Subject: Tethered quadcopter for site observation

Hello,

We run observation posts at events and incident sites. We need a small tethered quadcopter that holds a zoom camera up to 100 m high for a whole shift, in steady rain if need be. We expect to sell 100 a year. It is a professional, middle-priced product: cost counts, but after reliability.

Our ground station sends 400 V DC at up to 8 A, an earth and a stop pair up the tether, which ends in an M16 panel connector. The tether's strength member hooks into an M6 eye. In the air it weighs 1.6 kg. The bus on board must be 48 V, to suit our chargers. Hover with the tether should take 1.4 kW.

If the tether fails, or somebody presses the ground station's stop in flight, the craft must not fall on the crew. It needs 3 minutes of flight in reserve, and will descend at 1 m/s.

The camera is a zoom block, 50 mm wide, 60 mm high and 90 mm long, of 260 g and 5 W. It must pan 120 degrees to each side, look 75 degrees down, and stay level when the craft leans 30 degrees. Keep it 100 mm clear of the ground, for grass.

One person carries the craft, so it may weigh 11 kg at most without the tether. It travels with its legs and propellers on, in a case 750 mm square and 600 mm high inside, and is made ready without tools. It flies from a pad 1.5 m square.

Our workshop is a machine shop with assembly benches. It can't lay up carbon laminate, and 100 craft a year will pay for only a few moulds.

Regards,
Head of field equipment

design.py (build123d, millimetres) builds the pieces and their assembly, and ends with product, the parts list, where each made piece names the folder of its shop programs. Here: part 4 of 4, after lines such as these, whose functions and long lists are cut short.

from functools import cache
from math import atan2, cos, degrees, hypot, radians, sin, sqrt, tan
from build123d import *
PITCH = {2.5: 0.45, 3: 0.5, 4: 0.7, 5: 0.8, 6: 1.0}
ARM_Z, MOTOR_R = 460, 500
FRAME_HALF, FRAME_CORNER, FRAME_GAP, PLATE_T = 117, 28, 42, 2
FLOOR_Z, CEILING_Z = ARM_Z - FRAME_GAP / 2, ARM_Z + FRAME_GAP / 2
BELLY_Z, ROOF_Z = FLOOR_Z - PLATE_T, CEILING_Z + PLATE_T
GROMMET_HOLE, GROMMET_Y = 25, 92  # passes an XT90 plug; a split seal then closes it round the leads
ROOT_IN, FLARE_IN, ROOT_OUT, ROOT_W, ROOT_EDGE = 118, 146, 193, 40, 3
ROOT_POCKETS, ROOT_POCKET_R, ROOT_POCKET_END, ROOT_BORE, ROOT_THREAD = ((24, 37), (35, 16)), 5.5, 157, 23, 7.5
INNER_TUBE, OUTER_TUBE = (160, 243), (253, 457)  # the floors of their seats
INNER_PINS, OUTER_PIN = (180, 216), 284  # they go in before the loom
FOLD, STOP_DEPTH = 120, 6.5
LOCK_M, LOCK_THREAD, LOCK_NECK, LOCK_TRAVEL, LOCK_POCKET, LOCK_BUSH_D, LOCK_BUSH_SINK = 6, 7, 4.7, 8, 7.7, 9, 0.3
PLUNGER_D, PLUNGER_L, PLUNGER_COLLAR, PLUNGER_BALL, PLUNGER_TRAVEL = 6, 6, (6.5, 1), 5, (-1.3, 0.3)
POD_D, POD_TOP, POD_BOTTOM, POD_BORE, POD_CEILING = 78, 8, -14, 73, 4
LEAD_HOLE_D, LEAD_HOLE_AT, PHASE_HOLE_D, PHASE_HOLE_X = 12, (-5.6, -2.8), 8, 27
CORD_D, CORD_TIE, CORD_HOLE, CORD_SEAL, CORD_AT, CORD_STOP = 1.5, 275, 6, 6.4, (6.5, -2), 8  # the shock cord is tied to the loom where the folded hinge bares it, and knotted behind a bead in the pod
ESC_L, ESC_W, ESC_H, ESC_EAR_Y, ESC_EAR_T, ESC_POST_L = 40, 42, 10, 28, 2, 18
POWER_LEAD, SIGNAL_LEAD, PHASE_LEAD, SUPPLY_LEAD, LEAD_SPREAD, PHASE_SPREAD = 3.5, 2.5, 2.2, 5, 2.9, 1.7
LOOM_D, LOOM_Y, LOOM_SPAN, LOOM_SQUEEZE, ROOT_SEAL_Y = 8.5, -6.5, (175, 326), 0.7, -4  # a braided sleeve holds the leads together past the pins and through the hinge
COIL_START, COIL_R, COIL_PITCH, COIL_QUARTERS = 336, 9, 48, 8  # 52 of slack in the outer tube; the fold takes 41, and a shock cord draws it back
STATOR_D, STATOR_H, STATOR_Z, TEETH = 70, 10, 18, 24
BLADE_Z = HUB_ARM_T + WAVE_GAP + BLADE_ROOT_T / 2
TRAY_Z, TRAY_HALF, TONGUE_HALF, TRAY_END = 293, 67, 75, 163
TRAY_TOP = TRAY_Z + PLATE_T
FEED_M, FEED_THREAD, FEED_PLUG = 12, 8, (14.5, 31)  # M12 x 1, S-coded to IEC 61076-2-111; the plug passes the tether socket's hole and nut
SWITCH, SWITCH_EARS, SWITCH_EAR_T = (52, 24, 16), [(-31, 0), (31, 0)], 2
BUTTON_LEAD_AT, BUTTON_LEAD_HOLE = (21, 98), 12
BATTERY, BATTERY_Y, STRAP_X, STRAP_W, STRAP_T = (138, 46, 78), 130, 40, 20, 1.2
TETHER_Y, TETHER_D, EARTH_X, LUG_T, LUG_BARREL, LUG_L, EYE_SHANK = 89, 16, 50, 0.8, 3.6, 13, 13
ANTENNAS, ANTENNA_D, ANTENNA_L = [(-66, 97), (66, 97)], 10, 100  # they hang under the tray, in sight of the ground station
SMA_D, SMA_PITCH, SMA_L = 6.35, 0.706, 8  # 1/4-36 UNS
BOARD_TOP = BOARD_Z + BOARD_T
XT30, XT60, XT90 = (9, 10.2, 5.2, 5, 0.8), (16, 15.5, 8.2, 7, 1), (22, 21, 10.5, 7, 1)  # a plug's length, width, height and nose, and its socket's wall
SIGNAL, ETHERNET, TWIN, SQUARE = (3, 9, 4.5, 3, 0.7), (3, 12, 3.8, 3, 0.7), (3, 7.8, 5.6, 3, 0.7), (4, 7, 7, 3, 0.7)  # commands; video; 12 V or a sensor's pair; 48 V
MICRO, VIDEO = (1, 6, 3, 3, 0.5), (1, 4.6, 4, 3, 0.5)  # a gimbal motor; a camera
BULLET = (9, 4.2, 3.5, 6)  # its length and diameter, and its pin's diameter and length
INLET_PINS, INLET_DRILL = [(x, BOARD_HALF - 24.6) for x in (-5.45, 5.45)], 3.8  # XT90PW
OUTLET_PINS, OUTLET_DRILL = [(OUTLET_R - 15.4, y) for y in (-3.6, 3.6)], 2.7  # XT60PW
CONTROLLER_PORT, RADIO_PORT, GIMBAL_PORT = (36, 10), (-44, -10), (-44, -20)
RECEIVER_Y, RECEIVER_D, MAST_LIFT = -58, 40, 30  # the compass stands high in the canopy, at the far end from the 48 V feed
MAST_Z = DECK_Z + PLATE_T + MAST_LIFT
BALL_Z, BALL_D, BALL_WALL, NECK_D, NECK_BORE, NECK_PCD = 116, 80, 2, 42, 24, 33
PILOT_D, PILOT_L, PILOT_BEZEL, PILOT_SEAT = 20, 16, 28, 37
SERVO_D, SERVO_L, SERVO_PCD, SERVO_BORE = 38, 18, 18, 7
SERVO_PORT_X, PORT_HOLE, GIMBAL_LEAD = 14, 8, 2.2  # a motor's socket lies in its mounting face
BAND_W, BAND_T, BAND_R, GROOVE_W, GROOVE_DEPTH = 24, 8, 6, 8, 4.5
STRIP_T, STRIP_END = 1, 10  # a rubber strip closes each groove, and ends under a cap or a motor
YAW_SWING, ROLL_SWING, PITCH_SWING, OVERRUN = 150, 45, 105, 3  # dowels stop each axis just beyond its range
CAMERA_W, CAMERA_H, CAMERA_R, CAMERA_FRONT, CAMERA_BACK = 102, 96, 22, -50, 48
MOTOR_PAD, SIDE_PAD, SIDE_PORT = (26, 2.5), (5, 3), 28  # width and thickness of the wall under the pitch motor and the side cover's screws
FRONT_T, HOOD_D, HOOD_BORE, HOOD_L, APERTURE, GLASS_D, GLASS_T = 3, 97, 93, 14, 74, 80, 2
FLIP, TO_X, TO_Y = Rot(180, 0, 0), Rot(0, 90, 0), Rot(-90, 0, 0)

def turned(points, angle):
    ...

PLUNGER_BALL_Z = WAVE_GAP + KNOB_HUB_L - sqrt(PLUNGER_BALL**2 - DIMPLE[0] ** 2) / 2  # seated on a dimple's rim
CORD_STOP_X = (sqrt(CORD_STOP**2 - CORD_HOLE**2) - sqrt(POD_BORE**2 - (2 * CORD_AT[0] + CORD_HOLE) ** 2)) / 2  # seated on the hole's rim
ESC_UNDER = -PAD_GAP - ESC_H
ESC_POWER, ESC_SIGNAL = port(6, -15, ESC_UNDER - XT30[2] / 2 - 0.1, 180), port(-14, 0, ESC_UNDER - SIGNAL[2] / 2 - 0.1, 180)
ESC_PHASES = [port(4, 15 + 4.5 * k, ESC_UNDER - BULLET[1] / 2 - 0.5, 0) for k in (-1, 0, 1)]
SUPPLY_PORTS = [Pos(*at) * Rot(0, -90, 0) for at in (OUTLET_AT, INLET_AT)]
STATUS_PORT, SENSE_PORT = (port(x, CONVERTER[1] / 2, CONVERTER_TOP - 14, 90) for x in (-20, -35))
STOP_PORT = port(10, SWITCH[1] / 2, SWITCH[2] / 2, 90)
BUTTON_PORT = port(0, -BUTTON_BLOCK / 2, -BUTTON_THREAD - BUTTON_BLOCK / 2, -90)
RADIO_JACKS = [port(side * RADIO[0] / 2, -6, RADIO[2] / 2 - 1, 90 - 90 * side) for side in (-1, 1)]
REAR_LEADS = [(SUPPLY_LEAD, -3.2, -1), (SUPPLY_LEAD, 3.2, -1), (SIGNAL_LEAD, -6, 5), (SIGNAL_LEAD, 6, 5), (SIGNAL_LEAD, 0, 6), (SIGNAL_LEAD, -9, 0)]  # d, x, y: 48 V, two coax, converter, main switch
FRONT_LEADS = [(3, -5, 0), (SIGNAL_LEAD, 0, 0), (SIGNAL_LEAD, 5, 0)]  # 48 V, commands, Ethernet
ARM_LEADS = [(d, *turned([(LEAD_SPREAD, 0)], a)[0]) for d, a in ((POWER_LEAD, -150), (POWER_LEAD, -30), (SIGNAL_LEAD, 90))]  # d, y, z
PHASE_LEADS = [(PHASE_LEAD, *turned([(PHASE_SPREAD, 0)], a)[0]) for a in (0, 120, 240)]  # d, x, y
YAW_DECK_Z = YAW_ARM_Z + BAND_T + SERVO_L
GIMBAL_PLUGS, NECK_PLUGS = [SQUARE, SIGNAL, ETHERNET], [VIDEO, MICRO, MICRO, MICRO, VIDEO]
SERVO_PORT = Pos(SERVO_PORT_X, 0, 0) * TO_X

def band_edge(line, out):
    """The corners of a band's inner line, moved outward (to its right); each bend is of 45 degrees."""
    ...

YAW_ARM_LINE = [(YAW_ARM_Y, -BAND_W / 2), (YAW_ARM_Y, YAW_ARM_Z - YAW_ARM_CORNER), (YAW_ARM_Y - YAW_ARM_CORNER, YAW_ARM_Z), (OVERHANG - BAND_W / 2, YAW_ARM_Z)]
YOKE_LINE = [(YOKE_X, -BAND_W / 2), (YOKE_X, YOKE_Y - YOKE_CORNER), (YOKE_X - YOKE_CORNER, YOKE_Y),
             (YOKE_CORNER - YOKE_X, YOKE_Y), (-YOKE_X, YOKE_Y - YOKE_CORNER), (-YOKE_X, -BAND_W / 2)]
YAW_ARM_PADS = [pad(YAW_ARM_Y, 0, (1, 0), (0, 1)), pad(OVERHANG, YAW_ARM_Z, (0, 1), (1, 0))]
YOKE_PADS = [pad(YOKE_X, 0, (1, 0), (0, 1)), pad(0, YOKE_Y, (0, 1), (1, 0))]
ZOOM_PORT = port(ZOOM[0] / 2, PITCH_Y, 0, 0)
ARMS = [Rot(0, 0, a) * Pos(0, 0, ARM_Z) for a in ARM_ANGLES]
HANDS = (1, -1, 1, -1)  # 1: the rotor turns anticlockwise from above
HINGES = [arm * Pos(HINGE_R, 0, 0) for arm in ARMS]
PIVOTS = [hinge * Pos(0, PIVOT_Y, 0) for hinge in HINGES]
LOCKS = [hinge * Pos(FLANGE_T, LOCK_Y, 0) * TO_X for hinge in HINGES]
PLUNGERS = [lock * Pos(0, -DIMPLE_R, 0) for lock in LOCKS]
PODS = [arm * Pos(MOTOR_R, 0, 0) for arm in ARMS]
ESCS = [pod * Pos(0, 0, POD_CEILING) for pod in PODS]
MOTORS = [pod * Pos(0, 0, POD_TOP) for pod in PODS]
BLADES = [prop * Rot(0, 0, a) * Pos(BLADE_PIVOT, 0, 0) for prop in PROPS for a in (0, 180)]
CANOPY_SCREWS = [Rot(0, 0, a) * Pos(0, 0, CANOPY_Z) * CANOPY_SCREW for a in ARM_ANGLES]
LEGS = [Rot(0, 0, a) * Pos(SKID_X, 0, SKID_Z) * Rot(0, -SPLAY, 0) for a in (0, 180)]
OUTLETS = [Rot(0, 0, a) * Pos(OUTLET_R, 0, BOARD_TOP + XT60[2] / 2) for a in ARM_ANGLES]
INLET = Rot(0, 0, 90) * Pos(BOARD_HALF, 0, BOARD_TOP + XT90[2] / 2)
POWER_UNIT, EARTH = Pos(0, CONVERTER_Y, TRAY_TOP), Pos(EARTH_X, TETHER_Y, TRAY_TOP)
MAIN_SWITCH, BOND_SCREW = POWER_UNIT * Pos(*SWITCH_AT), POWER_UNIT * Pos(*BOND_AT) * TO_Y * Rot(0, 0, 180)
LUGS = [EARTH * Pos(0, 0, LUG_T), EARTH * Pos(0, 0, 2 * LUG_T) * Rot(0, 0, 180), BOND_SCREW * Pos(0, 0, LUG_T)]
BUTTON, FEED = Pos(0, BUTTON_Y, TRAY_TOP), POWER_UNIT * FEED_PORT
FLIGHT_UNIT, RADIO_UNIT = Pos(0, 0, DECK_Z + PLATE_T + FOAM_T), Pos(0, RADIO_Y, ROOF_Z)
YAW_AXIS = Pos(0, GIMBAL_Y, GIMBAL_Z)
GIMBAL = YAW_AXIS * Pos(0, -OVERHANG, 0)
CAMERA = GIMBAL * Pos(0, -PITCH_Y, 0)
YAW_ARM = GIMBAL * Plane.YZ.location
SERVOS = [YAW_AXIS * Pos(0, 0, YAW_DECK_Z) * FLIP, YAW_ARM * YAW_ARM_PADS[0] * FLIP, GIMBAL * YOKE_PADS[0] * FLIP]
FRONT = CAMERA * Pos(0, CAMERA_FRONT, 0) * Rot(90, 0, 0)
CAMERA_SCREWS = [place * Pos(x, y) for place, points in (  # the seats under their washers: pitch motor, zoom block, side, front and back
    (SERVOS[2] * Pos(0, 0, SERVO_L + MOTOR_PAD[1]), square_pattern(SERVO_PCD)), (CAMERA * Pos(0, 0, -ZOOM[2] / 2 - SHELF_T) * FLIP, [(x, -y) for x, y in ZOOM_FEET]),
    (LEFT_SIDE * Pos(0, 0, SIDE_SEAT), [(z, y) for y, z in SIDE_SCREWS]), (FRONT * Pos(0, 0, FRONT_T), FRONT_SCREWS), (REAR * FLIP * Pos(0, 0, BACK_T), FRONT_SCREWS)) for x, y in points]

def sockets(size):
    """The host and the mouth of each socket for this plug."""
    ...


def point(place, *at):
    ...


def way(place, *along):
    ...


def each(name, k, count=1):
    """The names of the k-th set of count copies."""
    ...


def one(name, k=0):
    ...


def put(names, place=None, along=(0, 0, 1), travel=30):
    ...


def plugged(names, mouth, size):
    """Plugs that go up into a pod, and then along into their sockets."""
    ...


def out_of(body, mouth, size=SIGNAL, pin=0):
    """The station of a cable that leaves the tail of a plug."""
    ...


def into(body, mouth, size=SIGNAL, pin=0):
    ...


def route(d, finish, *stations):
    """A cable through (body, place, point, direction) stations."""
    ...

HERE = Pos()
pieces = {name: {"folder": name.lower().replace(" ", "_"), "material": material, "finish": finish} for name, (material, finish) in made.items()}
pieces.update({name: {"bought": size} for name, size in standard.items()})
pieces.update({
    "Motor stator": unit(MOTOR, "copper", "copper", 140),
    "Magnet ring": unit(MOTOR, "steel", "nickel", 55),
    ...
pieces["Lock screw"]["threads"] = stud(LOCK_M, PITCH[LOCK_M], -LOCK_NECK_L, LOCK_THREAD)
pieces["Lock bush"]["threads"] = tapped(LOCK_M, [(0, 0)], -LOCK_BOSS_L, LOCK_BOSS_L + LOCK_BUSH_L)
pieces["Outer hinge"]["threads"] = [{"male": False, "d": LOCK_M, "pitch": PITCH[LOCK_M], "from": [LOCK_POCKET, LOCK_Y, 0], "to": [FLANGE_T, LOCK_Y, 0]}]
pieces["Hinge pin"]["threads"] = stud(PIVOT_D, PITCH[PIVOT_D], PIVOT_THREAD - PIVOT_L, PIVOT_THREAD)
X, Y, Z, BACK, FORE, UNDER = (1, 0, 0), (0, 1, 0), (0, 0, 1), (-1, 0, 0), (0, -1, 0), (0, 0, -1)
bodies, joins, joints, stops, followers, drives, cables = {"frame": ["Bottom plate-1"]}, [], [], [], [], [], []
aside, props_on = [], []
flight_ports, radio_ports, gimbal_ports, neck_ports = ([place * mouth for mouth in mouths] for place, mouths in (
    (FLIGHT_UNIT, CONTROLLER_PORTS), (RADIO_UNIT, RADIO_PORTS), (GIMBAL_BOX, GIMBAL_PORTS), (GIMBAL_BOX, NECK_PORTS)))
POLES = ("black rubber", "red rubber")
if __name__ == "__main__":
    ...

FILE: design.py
    # Rails. 400 V 8 A: ground station, tether socket, M12 feed plug, converter, which runs its own fan. The tether's earth goes to a stud in the tray, and on to the converter's case.
    # 48 V, 30 A in hover and 78 A peak: the converter gives up to 62 A and the battery (99 A) the rest, or all if the tether fails. Then main switch, XT90, power board,
    # and by XT60, 14 AWG and XT30 19 A peak to each 40 A speed controller, which feeds its stator by three bullet plugs and lights its lamp. It freewheels, and feeds nothing back.
    # 48 V through a 2 A fuse: gimbal controller (36 W peak), which makes its own 12 V 3 A. It has one lead to each gimbal motor (three phases of 9 W in all, and four encoder wires),
    # and one to each camera (12 V and Ethernet; from the zoom block also the inertial sensor). Both video streams go on by Ethernet to the radio, and by coax to the antennas.
    # 12 V 1 A from the power board: radio (5 W). 5 V 1 A from it: flight controller (3.5 W in all), which feeds the receiver, reads current, voltage and the converter's status, and commands speed controllers, gimbal and radio.
    # Stop. The main switch lies between both sources and all drives. It feeds and watches two closed loops, each with end resistors at its button: one down the tether's stop pair
    # to the ground station, whose button also cuts the 400 V, and one to the stop button on the tray, which is also the craft's off control. On the ground either button opens it at once, and it latches.
    # In flight the ground station's button cuts the 400 V at once, and the battery lands the craft: the switch calls for the landing, and opens at touchdown or by its own run-down timer.
    # A loop that is open or shorted (a broken core, a loose plug, a parted tether) does the same in flight, and on the ground keeps it from switching on.
    # By the same lead the flight controller tells it that the craft is in flight, and opens it on landing, or at once when the pilot's stop comes by radio.
    for k, arm in enumerate(ARMS):
        n, hinge, pod = k + 1, HINGES[k], PODS[k]
        limb, rotor, lock, fold, click = f"arm {n}", f"rotor {n}", f"lock {n}", f"fold {n}", f"click {n}"
        root, inner_tube, outer_tube, inner, outer, cup, base, bell, shaft, stator, ring, hub, esc = (one(name, k) for name in (
            "Root block", "Inner tube", "Outer tube", "Inner hinge", "Outer hinge", "Motor pod", "Motor base", "Motor bell", "Motor shaft",
            "Motor stator", "Magnet ring", "Propeller hub", "Speed controller"))
        pins, bushes, bullets = [*each("Arm pin", k, 3), one("Pod pin", k)], each("Hinge bush", k, 2), each("Motor plug", k, 3)
        knob, plunger, ball = (one(name, k) for name in ("Lock screw", "Plunger case", "Plunger ball"))
        outers, inners = each("Motor bearing outer", k, 2), each("Motor bearing inner", k, 2)
        blades = each("Blade CCW" if HANDS[k] > 0 else "Blade CW", k // 2, 2)
        sleeves, waves, thrusts, pivots, nuts = (each(name, k, 2) for name in ("Pivot sleeve", "Friction washer", "Thrust washer", "Pivot screw", "Pivot nut"))
        washers = each("Pivot washer", k, 4)
        bodies[limb] = [outer, outer_tube, cup, base, stator, esc, plunger, *bushes, *pins[2:], *outers, *bullets,
                        *[one(name, k) for name in ("Thermal pad", "Pod cover", "Pod seal", "Bearing spacer", "Preload washer", "Arm grommet", "Cord grommet", "Cord stop", "Motor grommet", "Pod plug", "Signal plug")],
                        *[c for name in ("Clamp screw", "Clamp nut", "Motor screw, thread lock") for c in each(name, k, 4)],
                        *each("Pod standoff", k, 2), *each("Sealing washer", k, 2), *each("Cover screw", k, 2)]
        bodies[lock], bodies[click] = [knob, one("Lock washer", k)], [ball]
        bodies[rotor] = [bell, shaft, ring, hub, *inners, *sleeves, *waves, *thrusts, *washers, *pivots, *nuts, *each("Propeller screw, thread lock", k, 4),
                         *[one(name, k) for name in ("Shaft spacer", "Shaft washer", "Shaft screw, thread lock", "Clamp plate")]]
        # The plugs hold by the spring of their contacts and come apart by hand
        joins += [[inner_tube, root, "glue"], [inner_tube, inner, "glue"], [outer_tube, outer, "glue"], [outer_tube, cup, "clamp"],
                  *[[pin, host, "press"] for pin, host in zip(pins, (root, inner, outer, cup))], *[[bush, outer, "press"] for bush in bushes],
                  *[[race, base, "glue"] for race in outers], [plunger, outer, "press"], [one("Lock bush", k), inner, "press"], [one("Root grommet", k), root, "press"],
                  [one("Hinge key", k), inner, "press"], [one("Cord grommet", k), cup, "press"],
                  *[[plug, esc, "press"] for plug in (one("Pod plug", k), *bullets)],
                  [stator, base, "glue"], [ring, bell, "glue"], [shaft, bell, "press"], [one("Arm grommet", k), cup, "press"], [one("Motor grommet", k), base, "press"],
                  [one("Thermal pad", k), esc, "glue"], [one("Clinch nut", k), one("Canopy bracket", k), "press"],
                  [one("Arm socket", k), "Power board-1", "solder"], [one("Arm plug", k), one("Arm socket", k), "press"]]
        turns = 360 * LOCK_TRAVEL / PITCH[LOCK_M]
        joints += [{"name": fold, "type": "hinge", "on": "frame", "moves": limb, "at": point(PIVOTS[k]), "axis": UNDER, "range": [0, FOLD], "after": {lock: turns},
                    "holds_by": [bushes[1], inner]},
                   {"name": lock, "type": "screw", "on": "frame", "moves": lock, "at": point(LOCKS[k]), "axis": way(arm, *X), "pitch": PITCH[LOCK_M], "range": [0, turns], "comes_out": True},
                   {"name": click, "type": "slide", "on": limb, "moves": click, "at": point(PLUNGERS[k], 0, 0, PLUNGER_BALL_Z), "axis": way(arm, *X), "range": PLUNGER_TRAVEL},
                   {"name": rotor, "type": "hinge", "on": limb, "moves": rotor, "at": point(MOTORS[k], 0, 0, STATOR_Z), "axis": (0, 0, HANDS[k])}]
        stops += [{"joint": fold, "at": end, "between": [outer, inner]} for end in (0, FOLD)] + [{"joint": click, "at": end, "between": [ball, plunger]} for end in PLUNGER_TRAVEL]
        followers.append({"joint": click, "between": [ball, knob], "toward": 1})
        drives.append({"joint": rotor, "by": [stator, ring], "rated": 1.0, "peak": 1.5, "speed": 30000, "brake": False})  # 0.064 N m an ampere; hover takes 0.77
        for j, blade in enumerate(blades):
            name = f"blade {n}{'ab'[j]}"
            bodies[name] = [blade]
            joints.append({"name": name, "type": "hinge", "on": rotor, "moves": name, "at": point(BLADES[2 * k + j], 0, 0, BLADE_Z), "axis": Z,
                           "range": [-90, 90], "holds_by": [waves[j], blade]})
            stops += [{"joint": name, "at": end, "between": [blade, hub]} for end in (-90, 90)]

        aside += [
            {"group": f"bell {n}", "steps": [put(bell), put(ring, arm, UNDER), put(shaft, arm, Z, 55)]},
            {"group": f"motor {n}", "steps": [
                put(base), put([outers[1], inners[1]], arm, UNDER, 45), *[put(one(name, k), arm, UNDER, 40) for name in ("Bearing spacer", "Shaft spacer", "Preload washer")],
                put([outers[0], inners[0]], arm, UNDER), put(one("Motor grommet", k), arm, Z, 40), put(stator, arm, Z), put(f"@bell {n}", arm, Z, 45),
                put(one("Shaft washer", k), arm, UNDER), put(one("Shaft screw, thread lock", k), arm, UNDER)]},
            {"group": f"cover {n}", "steps": [put(one("Pod cover", k)), put(one("Pod seal", k), arm, Z, 10)]},
            {"group": f"pod {n}", "steps": [
                put(cup), put([one("Arm grommet", k), one("Cord grommet", k)], arm, BACK, 65), put(f"@motor {n}", arm, Z),
                put(each("Motor screw, thread lock", k, 4), arm, UNDER, 40), put(one("Thermal pad", k), arm, UNDER),
                put(esc, arm, UNDER), put(each("Pod standoff", k, 2), arm, UNDER, 40), plugged(bullets, ESCS[k] * ESC_PHASES[0], BULLET),
                plugged([one("Pod plug", k)], ESCS[k] * ESC_POWER, XT30), plugged([one("Signal plug", k)], ESCS[k] * ESC_SIGNAL, SIGNAL),
                {"put": [one("Cord stop", k)], "path": [way(arm, *X), [0, 0, -25]]}, put(f"@cover {n}", arm, UNDER), put(each("Sealing washer", k, 2), arm, UNDER), put(each("Cover screw", k, 2), arm, UNDER)]},
            {"group": limb, "steps": [
                put(outer), put(bushes[0], arm, Z), put(bushes[1], arm, UNDER), put([plunger, ball], arm, X, 60), put(outer_tube, arm, X, 65), put(pins[2], arm, Z, 45),
                put(f"@pod {n}", arm, X, 60), put(pins[3], arm, UNDER, 10), put(each("Clamp screw", k, 4), arm, Z, 40), put(each("Clamp nut", k, 4), arm, UNDER)]},
            {"group": f"fork {n}", "steps": [put(inner), put(one("Lock bush", k), arm, BACK, 60)]},
            {"group": f"whole arm {n}", "steps": [
                put(root), put(inner_tube, arm, X, 50), put(pins[0], arm, Z, 45), put(f"@fork {n}", arm, X, 60), put(pins[1], arm, Z, 45),
                put(f"@{limb}", arm, X), put(one("Hinge pin", k), arm, Z, 55), put(one("Hinge key", k), arm, X, 25), put(one("Hinge spring", k), arm, UNDER), put(one("Hinge nut", k), arm, UNDER),
                put(one("Lock washer", k), arm, Y), put(knob, arm, X, 25), put(one("Root grommet", k), arm, BACK, 50)]},
            {"group": f"bracket {n}", "steps": [put(one("Canopy bracket", k)), put(one("Clinch nut", k), CANOPY_SCREWS[k], UNDER, 3)]},
            {"group": f"propeller {n}", "steps": [
                put(hub), put(sleeves, arm), put(waves, arm), put(blades, arm), put(thrusts, arm), put(one("Clamp plate", k), arm),
                put(washers[::2], arm), put(pivots, arm), put(washers[1::2], arm, UNDER), put(nuts, arm, UNDER)]}]
        props_on += [put(f"@propeller {n}", arm), put(each("Propeller screw, thread lock", k, 4), arm)]

        def down_the_arm(dy, dz):
            """One lead: through the root's seal, in the sleeve past the pins and through the hinge, in a loose coil along the outer tube, and through the pod's seal."""
            y, z, coil = LOOM_SQUEEZE * dy, LOOM_SQUEEZE * dz, []
            for quarter in range(COIL_QUARTERS + 1):
                (u, v), = turned([(-COIL_R, 0)], 90 * quarter)
                coil.append((limb, arm, (COIL_START + COIL_PITCH * quarter / 4, u + y, v + z), (COIL_PITCH / radians(360), -v, u)))
            return [*[("frame", arm, (x, ROOT_SEAL_Y + dy, dz), X) for x in (ROOT_IN, ROOT_POCKET_END - 1, INNER_TUBE[0] + 1)], *in_the_sleeve(y, z), *coil,
                    *[(limb, pod, (x, LEAD_HOLE_AT[0] + dy, LEAD_HOLE_AT[1] + dz), X) for x in (OUTER_TUBE[1] - MOTOR_R - 3, -POD_BORE / 2)]]

        def in_the_sleeve(y, z):
            return [(body, arm, (x, LOOM_Y + y, z), X) for body, x in (("frame", LOOM_SPAN[0]), ("frame", INNER_PINS[1]), (limb, OUTER_PIN), (limb, LOOM_SPAN[1]))]

        side, end = (1 if k in (0, 3) else -1), (1 if k < 2 else -1)
        cables += [route(d, finish, out_of("frame", OUTLETS[k], XT60, pin), *down_the_arm(dy, dz), (limb, ESCS[k], (-ESC_L / 2, dy - 10, ESC_UNDER - 2.8), (1, -0.4, -0.2)),
                         into(limb, ESCS[k] * ESC_POWER, XT30, -dy)) for (d, dy, dz), (_, pin), finish in zip(ARM_LEADS, OUTLET_PINS, POLES)]
        cables += [route(SIGNAL_LEAD, "white rubber", out_of("frame", flight_ports[k]), ("frame", arm, (75, -5 * side * end, 12), (1, -0.2, -0.2)), *down_the_arm(*ARM_LEADS[2][1:]),
                         (limb, ESCS[k], (-ESC_L / 2 - 7, -3, ESC_UNDER + 2), (1, 0.5, -1)), into(limb, ESCS[k] * ESC_SIGNAL)),
                   route(LOOM_D, "black fabric", *in_the_sleeve(0, 0)),
                   route(CORD_D, "white fabric", *[(limb, arm, (x, LOOM_Y, (LOOM_D + CORD_D) / 2), X) for x in (CORD_TIE, OUTER_PIN + 10)], (limb, arm, (COIL_START + COIL_PITCH / 2, 0, 0), X),
                         *[(limb, pod, (x, *CORD_AT), X) for x in (OUTER_TUBE[1] - MOTOR_R - 3, CORD_STOP_X + CORD_STOP / 2)])]
        cables += [route(d, "black rubber", out_of(limb, ESCS[k] * mouth, BULLET), (limb, ESCS[k], (PHASE_HOLE_X + dx, mouth.position.Y / 2, ESC_UNDER - 1), (0.2, -1, 0.4)),
                         (limb, pod, (PHASE_HOLE_X + dx, dy, POD_CEILING - 0.5), Z), (limb, MOTORS[k], (PHASE_HOLE_X + dx, dy, STATOR_Z - 3.5), Z))
                   for (d, dx, dy), mouth in zip(PHASE_LEADS, ESC_PHASES)]

    legs_on = []
    for k, leg in enumerate(LEGS):
        strut, tube, socket, foam = one("Leg strut", k), one("Skid tube", k), one("Leg socket", k), each("Skid sleeve", k, 2)
        joins += [[strut, socket, "glue"], [one("Leg pin", k), socket, "press"], *[[sleeve, tube, "press"] for sleeve in foam]]
        aside.append({"group": f"leg {k + 1}", "steps": [
            put(one("Skid tee", k)), put(tube, leg, Y, 220), put(strut, leg, Z, 45), put(each("Tee screw", k, 2), leg, X, 40), put(each("Tee nut", k, 2), leg, BACK),
            put(foam[0], leg, Y, 160), put(foam[1], leg, FORE, 160), put(socket, leg, Z, 50), put(one("Leg pin", k), leg, X, 35)]})
        legs_on += [put(f"@leg {k + 1}", HERE, UNDER), put(each("Leg screw, thread lock", k, 4), HERE, Z, 65)]

    cases, outputs, small = each("Gimbal motor case", 0, 3), each("Gimbal motor output", 0, 3), [each("Gimbal screw", k, 4) for k in range(2)]
    micros, videos, roll_pins = each("Gimbal plug", 0, len(sockets(MICRO))), each("Camera plug", 0, len(sockets(VIDEO))), each("Roll stop pin", 0, 2)
    craft_plugs = {"Signal plug": SIGNAL, "Ethernet plug": ETHERNET, "Twin plug": TWIN, "Gimbal supply plug": SQUARE}
    bodies["yaw"] = [outputs[0], cases[1], micros[1], "Yaw arm-1", "Yaw strip-1", "Motor cap-1", "Lead bush-1", "Stop pin-1", *roll_pins, *each("Cap screw", 0, 4), *each("Arm screw", 0, 4)]
    bodies["roll"] = [outputs[1], cases[2], micros[2], "Yoke-1", "Motor cap-2", "Motor cap-3", "Idler bearing outer-1", "Lead bush-2", "Stop pin-2",
                      *each("Yoke strip", 0, 2), *each("Cap screw", 1, 4), *each("Arm screw", 1, 4), *small[1]]
    bodies["camera"] = [outputs[2], videos[0], "Camera body-1", "Camera side-1", "Camera front-1", "Camera back-1", "Camera window-1", "Zoom block-1", "Idler pin-1", "Idler bearing inner-1",
                        "Side gasket-1", "Camera grommet-1", "Camera vent-1", "Desiccant-1", *each("Shell gasket", 0, 2),
                        *[copy for name in ("Camera washer", "Camera screw") for copy in each(name, 0, len(CAMERA_SCREWS))]]

    def sealed_screws(k, along, travel=30):
        return [put(each(name, k, 4), HERE, along, travel) for name in ("Camera washer", "Camera screw")]

    for k, (name, on, moves, axis, swing) in enumerate((("yaw", "frame", "yaw", Z, YAW_SWING), ("roll", "yaw", "roll", Y, ROLL_SWING), ("pitch", "roll", "camera", X, PITCH_SWING))):
        joints.append({"name": name, "type": "hinge", "on": on, "moves": moves, "at": point(SERVOS[k], 0, 0, SERVO_L / 2), "axis": axis, "range": [-swing, swing]})
        drives.append({"joint": name, "by": [cases[k], outputs[k]], "rated": 0.1, "peak": 0.15, "speed": 120, "brake": False})  # 4 W and 9 W
    joins += [["Canopy gasket-1", "Top plate-1", "glue"], ["Satellite receiver-1", "Receiver deck-1", "glue"], ["Radio-1", "Top plate-1", "glue"],
              ["Vent membrane-1", "Bottom plate-1", "glue"], *[[panel, plate, "glue"] for panel in each("Side panel", 0, 4) for plate in ("Bottom plate-1", "Top plate-1")],
              *[[one(plug, k), host, "press"] for plug, size in {**craft_plugs, "Gimbal plug": MICRO, "Camera plug": VIDEO}.items() for k, (host, _) in enumerate(sockets(size))],
              ["Tray grommet-1", "Tray-1", "press"], ["Yaw strip-1", "Yaw arm-1", "glue"], *[[strip, "Yoke-1", "glue"] for strip in each("Yoke strip", 0, 2)],
              *[[pin, "Yaw arm-1", "press"] for pin in ("Stop pin-1", "Lead bush-1", *roll_pins)], *[[pin, "Yoke-1", "press"] for pin in ("Stop pin-2", "Lead bush-2")],
              ["Damping pad-1", "Avionics deck-1", "glue"], ["Flight controller-1", "Damping pad-1", "glue"], ["Battery pad-1", "Tray-1", "glue"],
              ["Supply socket-1", "Power board-1", "solder"], ["Supply plug-3", "Supply socket-1", "press"],
              *[[plug, "Converter-1", "press"] for plug in each("Supply plug", 0, 2)], *[[grommet, "Bottom plate-1", "snap"] for grommet in ("Rear grommet-1", "Front grommet-1")],
              *[[strap, held, "tie"] for strap in each("Battery strap", 0, 2) for held in ("Backup battery-1", "Tray-1")],
              *[[one("Damper", k), host, how] for k in range(4) for host, how in (("Damper plate-1", "snap"), (one("Gimbal post", k), "press"))],
              *[[insert, "Yaw housing-1", "press"] for insert in each("Neck insert", 0, 4)],
              ["Shell gasket-1", "Camera front-1", "glue"], *[[stuck, "Camera back-1", "glue"] for stuck in ("Shell gasket-2", "Camera vent-1", "Desiccant-1")],
              ["Side gasket-1", "Camera side-1", "glue"], ["Camera grommet-1", "Camera body-1", "press"], ["Pilot camera-1", "Yaw housing-1", "glue"],
              ["Camera window-1", "Camera front-1", "glue"], ["Idler pin-1", "Camera side-1", "glue"], ["Idler bearing outer-1", "Yoke-1", "press"]]
    aside += [
        {"group": "board", "steps": [put("Power board-1"), put(["Supply socket-1", *each("Arm socket", 0, 4)], HERE)]},
        {"group": "tray", "steps": [
            put("Tray-1"), put("Tether eye-1", HERE, UNDER), put("Eye nut-1", HERE), put("Tether socket-1", HERE, UNDER), put("Socket nut-1", HERE),
            put("Stop button-1", HERE), put("Button nut-1", HERE, UNDER), put("Tray grommet-1", HERE),
            put("Earth screw-1", HERE, UNDER), *[put(name, HERE) for name in ("Earth washer-1", "Earth lug-1", "Earth lug-2", "Earth nut-1")],
            put(each("Antenna", 0, 2), HERE, UNDER), put(each("Antenna nut", 0, 2), HERE), put("Converter-1", HERE), put(each("Tray screw, thread lock", 2, 4), HERE, UNDER),
            put("Feed plug-1", HERE, X, 10), *[put(name, HERE, Y) for name in ("Earth washer-2", "Earth lug-3", "Bonding screw-1")],
            put("Main switch-1", HERE), put(each("Switch screw, thread lock", 0, 2), HERE), put("Supply plug-1", HERE), put("Battery pad-1", HERE)]},
        {"group": "zoom", "steps": [put("Zoom block-1"), put(videos[0], HERE, X)]},
        {"group": "yaw motor", "steps": [put([cases[0], outputs[0]]), put(micros[0], HERE)]},
        {"group": "yaw band", "steps": [put("Yaw arm-1"), put("Stop pin-1", HERE), put(roll_pins, HERE, Y, 40), put("Lead bush-1", HERE, FORE, 10), put("Yaw strip-1", HERE, (0, 1, 1), 10)]},
        {"group": "yoke", "steps": [put("Yoke-1"), put("Lead bush-2", HERE, BACK, 10), put("Yoke strip-1", HERE, (1, 1, 0), 10), put("Yoke strip-2", HERE, (-1, 1, 0), 10)]},
        {"group": "gimbal controller", "steps": [put("Gimbal controller-1"), put(micros[3:] + videos[1:], HERE, UNDER)]},
        {"group": "camera side", "steps": [put("Camera side-1"), put("Side gasket-1", HERE, X)]},
        {"group": "camera front", "steps": [put("Camera front-1"), put("Camera window-1", HERE, FORE), put("Shell gasket-1", HERE, Y)]},
        {"group": "camera back", "steps": [put("Camera back-1"), put(["Shell gasket-2", "Camera vent-1", "Desiccant-1"], HERE, FORE)]},
        {"group": "camera", "steps": [
            put("Camera body-1"), put([cases[2], outputs[2]], HERE, X), *sealed_screws(0, BACK, 110), put("Camera grommet-1", HERE, BACK, 110),
            put("@zoom", HERE, FORE, 100), *sealed_screws(1, UNDER), put("@camera side", HERE, BACK), *sealed_screws(2, BACK),
            put("@camera front", HERE, FORE), *sealed_screws(3, FORE), put("@camera back", HERE, Y), *sealed_screws(4, Y)]},
        {"group": "mount", "steps": [
            put("Damper plate-1"), put(each("Damper", 0, 4), HERE, UNDER, 10), put(each("Gimbal post", 0, 4), HERE),
            put(each("Damper washer", 0, 4), HERE, UNDER), put(each("Damper screw, thread lock", 0, 4), HERE, UNDER)]},
        {"group": "gimbal", "steps": [
            put("Yaw housing-1"), put(each("Neck insert", 0, 4), HERE), put("@yaw motor", HERE, UNDER), put(small[0], HERE, Z, 90),
            put("Pilot camera-1", HERE, FORE), put("@yaw band", HERE, UNDER), put(each("Arm screw", 0, 4), HERE, UNDER),
            put([cases[1], outputs[1]], HERE, FORE), put(micros[1], HERE, Y), put("Motor cap-1", HERE, Y), put(each("Cap screw", 0, 4), HERE, Y),
            put("@yoke", HERE, FORE), put(each("Arm screw", 1, 4), HERE, FORE), put("@camera", HERE, FORE, 110),
            put(micros[2], HERE, X), put("Motor cap-2", HERE, X), put(each("Cap screw", 1, 4), HERE, X), put(["Idler bearing outer-1", "Idler bearing inner-1"], HERE, BACK),
            put(["Idler pin-1", "Stop pin-2"], HERE, BACK), put("Motor cap-3", HERE, BACK), put(small[1], HERE, BACK),
            put("@mount", HERE), put("@gimbal controller", HERE, Z, 50), put(each("Neck screw", 0, 4), HERE)]}]
    order = [
        *aside, put("Bottom plate-1"), put("Vent membrane-1", HERE), put(each("Nose rib", 0, 2), HERE, UNDER), put(each("Rib screw", 0, 4), HERE), put(each("Rib nut", 0, 4), HERE, UNDER),
        put(each("Frame standoff", 0, 8), HERE), put(each("Standoff screw, thread lock", 0, 8), HERE, UNDER),
        put(each("Board standoff", 0, 4), HERE), put(each("Board screw, thread lock", 0, 4), HERE, UNDER), put("@board", HERE, Z, 50), put(each("Deck standoff", 0, 4), HERE),
        *[put(f"@whole arm {k + 1}", HERE) for k in range(4)], put(each("Root screw, thread lock", 0, 16), HERE, UNDER),
        put(each("Tray post", 0, 4), HERE, UNDER), put(each("Tray screw, thread lock", 0, 4), HERE, Z, 55), put(each("Leg block", 0, 4), HERE),
        *[put(one("Arm plug", k), arm, X, 15) for k, arm in enumerate(ARMS)], put("Avionics deck-1", HERE),
        put(each("Board screw, thread lock", 2, 2), HERE), put(each("Mast standoff", 0, 2), HERE), put("Damping pad-1", HERE), put("Flight controller-1", HERE),
        put(each("Side panel", 0, 4), HERE, Z, 50), put("Top plate-1", HERE), put(each("Standoff screw, thread lock", 1, 8), HERE), put(each("Root screw, thread lock", 3, 8), HERE),
        *[put(f"@bracket {k + 1}", HERE) for k in range(4)], put(each("Root screw, thread lock", 2, 8), HERE), *legs_on,
        put("@tray", HERE, UNDER, 90), put(each("Tray screw, thread lock", 1, 4), HERE, UNDER), put("Supply plug-3", HERE, Y, 9),
        put("@gimbal", HERE, UNDER), put(each("Post screw, thread lock", 0, 4), HERE), put(["Rear grommet-1", "Front grommet-1"], HERE, UNDER, 10), put("Radio-1", HERE),
        *[put(one(plug, k), mouth, X, 6) for plug, size in craft_plugs.items() for k, (host, mouth) in enumerate(sockets(size)) if not host.startswith("Speed controller")],
        put("Receiver deck-1", HERE), put(each("Board screw, thread lock", 3, 2), HERE), put("Satellite receiver-1", HERE),
        put("Backup battery-1", HERE, X, 150), {"put": each("Battery strap", 0, 2), "in_place": "tied"}, put("Supply plug-2", HERE),
        put("Canopy gasket-1", HERE), put("Canopy-1", HERE, Z, 45),
        *[put(one(name, k), place) for k, place in enumerate(CANOPY_SCREWS) for name in ("Canopy washer", "Canopy screw")], *props_on]

    def at(x, y, z, *along):
        return "frame", HERE, (x, y, z), along

    def up_through(grommet_y, lead):
        _, x, y = lead
        return [at(x, grommet_y + y, z, *Z) for z in (BELLY_Z - 2, FLOOR_Z + 2)]

    def on_lug(k, along):
        return "frame", LUGS[k], (-LUG_L, 0, LUG_BARREL / 2), along

    battery_top, socket_top, EARTH_WIRE = TRAY_TOP + PLATE_T + BATTERY[2], TRAY_Z + 14, "#9ab82e rubber"

    cables += [
        route(5, "orange rubber", at(0, TETHER_Y, socket_top, *Z), ("frame", FEED, (0, 0, FEED_PLUG[1]), UNDER)),
        route(2.5, EARTH_WIRE, at(4.5, TETHER_Y, socket_top, *Z), at(14, TETHER_Y, socket_top + 9, *X), on_lug(0, X)),
        route(2.5, EARTH_WIRE, on_lug(1, BACK), at(EARTH_X + 30, TETHER_Y - 8, TRAY_TOP + 22, *Z), on_lug(2, X)),
        route(SIGNAL_LEAD, "yellow rubber", at(0, TETHER_Y + 4.5, socket_top, *Z), at(16, TETHER_Y + 4, 345, 0.5, -0.1, 1), into("frame", MAIN_SWITCH * STOP_PORT)),
        route(SIGNAL_LEAD, "white rubber", at(-66, BATTERY_Y + 8, battery_top, *Z), at(-64, 110, 396, 0.1, -1, 0), at(-44, 90, 366, 0.3, -0.2, -1), into("frame", POWER_UNIT * SENSE_PORT, TWIN)),
        route(SIGNAL_LEAD, "white rubber", out_of("frame", POWER_UNIT * STATUS_PORT), at(-12, 96, 372, 0.2, 0.1, 1), *up_through(GROMMET_Y, REAR_LEADS[4]),
              at(14, 76, 470, 0.5, -1, 0.2), at(39, 28, 478, *FORE), into("frame", flight_ports[5])),
        route(SIGNAL_LEAD, "yellow rubber", out_of("frame", BUTTON * BUTTON_PORT, TWIN), at(BUTTON_LEAD_AT[0], BUTTON_LEAD_AT[1] + 12, TRAY_Z - 15, *FORE),
              *[at(*BUTTON_LEAD_AT, z, *Z) for z in (TRAY_Z - 3, TRAY_TOP + 3)], at(36, 94, 345, 0.4, -0.3, 1), ("frame", MAIN_SWITCH, (20, SWITCH[1] / 2, SWITCH[2] / 2), FORE)),
        route(SIGNAL_LEAD, "white rubber", ("frame", MAIN_SWITCH, (-22, 7, SWITCH[2]), Z), *up_through(GROMMET_Y, REAR_LEADS[5]),
              at(-14, 72, 474, -0.4, -1, 0.2), at(-39, 28, 478, *FORE), into("frame", flight_ports[9]))]
    for (pin, _), finish, lead in zip(INLET_PINS, POLES, REAR_LEADS):
        cables += [
            route(SUPPLY_LEAD, finish, at(-60, BATTERY_Y - 8 + pin, battery_top, *Z), at(-51, 90, 410 + pin, 0.3, -1, 0), into("frame", POWER_UNIT * SUPPLY_PORTS[1], XT90, -pin)),
            route(SUPPLY_LEAD, finish, out_of("frame", POWER_UNIT * SUPPLY_PORTS[0], XT90, pin), at(78 - pin / 2, 30, 370 - pin / 2, *Y),
                  ("frame", MAIN_SWITCH, (SWITCH[0] / 2, -0.6 * pin, SWITCH[2] - 5), BACK)),
            route(SUPPLY_LEAD, finish, ("frame", MAIN_SWITCH, (0.6 * pin - 14, 0, SWITCH[2]), Z), *up_through(GROMMET_Y, lead), into("frame", INLET, XT90, -pin))]
    for side, (x, y), jack, lead in zip((-1, 1), ANTENNAS, RADIO_JACKS, REAR_LEADS[2:]):
        cables.append(route(SIGNAL_LEAD, "#8a5a3c rubber", at(x, y, TRAY_Z + SMA_L, *Z), at(side * 30, y + 2, 385, -0.6 * side, 0, 1), *up_through(GROMMET_Y, lead),
                            at(side * 20, 74, 470, 0.6 * side, -1, 0.2), at(side * 52, 30, 484, 0.3 * side, -1, 0.3), at(side * 58, -58, ROOF_Z + 6, *FORE),
                            ("frame", RADIO_UNIT * jack, (SMA_L, 0, 0), BACK)))
    from_gimbal = [[out_of("frame", mouth, plug), *up_through(-GROMMET_Y, lead)] for mouth, plug, lead in zip(gimbal_ports, GIMBAL_PLUGS, FRONT_LEADS)]
    cables += [
        route(3, "white rubber", at(*CONTROLLER_PORT, BOARD_TOP + 4, *Z), into("frame", flight_ports[4])),
        route(SIGNAL_LEAD, "white rubber", out_of("frame", flight_ports[6]), at(46, -40, ROOF_Z + 5, *FORE), into("frame", radio_ports[0])),
        route(SIGNAL_LEAD, "white rubber", out_of("frame", flight_ports[7]), at(-42, -28, 498, 0, -1, 0.5), at(-RECEIVER_D / 2, RECEIVER_Y, MAST_Z + PLATE_T + 4, *X)),
        route(3, "red rubber", at(*RADIO_PORT, BOARD_TOP + 10, *Z), at(-50, -44, ROOF_Z + 5, 0, -1, 0.3), into("frame", radio_ports[1], TWIN)),
        route(3, "red rubber", *from_gimbal[0], at(-18, -72, 466, -0.5, 0.8, 0.2), at(-38, -36, 473, -0.4, 1, 0), at(*GIMBAL_PORT, BOARD_TOP + 10, *UNDER)),
        route(SIGNAL_LEAD, "white rubber", *from_gimbal[1], at(-14, -70, 471, -0.5, 0.8, 0.2), at(-38, -28, 478, *Y), into("frame", flight_ports[8])),
        route(SIGNAL_LEAD, "blue rubber", *from_gimbal[2], at(0, -72, 470, -0.2, 1, 0.4), at(-5, -50, 474, *Y), at(1, -40, 481, 1, 0, 1), into("frame", radio_ports[2], ETHERNET)),
        route(2, "black rubber", out_of("frame", neck_ports[4], VIDEO), ("frame", YAW_AXIS, (0, -6, BALL_Z + 20), UNDER), ("frame", YAW_AXIS, (0, PILOT_L - PILOT_SEAT, BALL_Z), FORE)),
        route(GIMBAL_LEAD, "black rubber", out_of("frame", neck_ports[3], MICRO), into("frame", SERVOS[0] * SERVO_PORT, MICRO))]

    # Three leads of 30 AWG cores twist freely in the hollow shafts. In the grooves they are bedded in silicone, which also stops the grooves' ends and holds the strips
    bend, low, high = 3 * GIMBAL_LEAD, BAND_T - GROOVE_DEPTH + GIMBAL_LEAD / 2 + 0.1, BAND_T - STRIP_T - GIMBAL_LEAD / 2 - 0.1

    def in_groove(body, place, line, pads, side, onward):
        """Out of the hollow shaft that a band hangs on, and along its groove: to the plug of the motor that it carries, or onward into that one's shaft."""
        corners = band_edge(line[:4], (low + high) / 2)[::-1]
        ways = [(b - a).normalized() for a, b in zip(corners, corners[1:])]
        bends = [(body, place, tuple(corner + along * reach + Vector(0, 0, side)), tuple(along))
                 for corner, *pair in zip(corners[1:], ways, ways[1:]) for along, reach in zip(pair, (-bend, bend))]
        start, end = place * pads[1], place * pads[0]
        last = [(body, end, (bend, side, high), BACK), (body, end, (0, side, high - bend), UNDER)] if onward else [into(body, end * FLIP * SERVO_PORT, MICRO)]
        return [(body, start, (0, -side, low + bend), UNDER), (body, start, (bend, -side, low), X), *bends, (body, end, (SERVO_PORT_X + bend, side, high), BACK), *last]

    zoom_lead, roll_lead, pitch_lead = ([out_of("frame", mouth, MICRO), ("frame", YAW_AXIS, (side, 0, YAW_DECK_Z + 3), UNDER),
                                         *in_groove("yaw", YAW_ARM, YAW_ARM_LINE, YAW_ARM_PADS, side, side != 0)] for mouth, side in zip(neck_ports, (-GIMBAL_LEAD, 0, GIMBAL_LEAD)))
    pitch_lead += in_groove("roll", GIMBAL, YOKE_LINE, YOKE_PADS, 0, False)
    zoom_lead += [*in_groove("roll", GIMBAL, YOKE_LINE, YOKE_PADS, GIMBAL_LEAD, True), ("camera", GIMBAL, (CAMERA_W / 2 + MOTOR_PAD[1], 0, 0), BACK), into("camera", CAMERA * ZOOM_PORT, VIDEO)]
    cables += [route(GIMBAL_LEAD, "black rubber", *lead) for lead in (roll_lead, pitch_lead, zoom_lead)]

    def spin(turns):
        return {f"rotor {k + 1}": 360 * turns for k in range(4)}

    product = {
        "name": "Tethered quadcopter drone with zoom gimbal",
        "yearly": 100,
        "pieces": pieces,
        "bodies": bodies,
        "joins": joins,
        "joints": joints,
        "stops": stops,
        "followers": followers,
        "drives": drives,
        "tools": [{"on": "Tether eye-1", "at": [0, 0, TRAY_Z - 22], "payload_kg": 1.6}, {"on": "Camera window-1", "at": point(FRONT, 0, 0, FRONT_T), "payload_kg": 0}],
        "balances": True,
        "tolerances": {"together": [["Propeller hub", "Clamp plate"]]},  # a clamp plate is reamed through its own hub, and stays with it
        "cables": cables,
        "order": order,
        "show": [{"move": {**spin(2), "pitch": 30}, "seconds": 1.2},
                 {"move": {**spin(6), "yaw": 80, "pitch": 60, "roll": 20}, "seconds": 1.5, "steady": True},
                 {"move": {**spin(11), "yaw": -80, "pitch": 20, "roll": -20}, "seconds": 2, "steady": True},
                 {"move": {**spin(14), "yaw": 0, "pitch": 0, "roll": 0}, "seconds": 1.3}],
        # The volts are those of the bus on board, and the tether brings 400; watts and rpm are those of hover
        "spec": {"grams": 8400, "volts": 48, "watts": 1400, "run_hours": 0.05, "use": "outdoor", "rpm": 3700},
    }
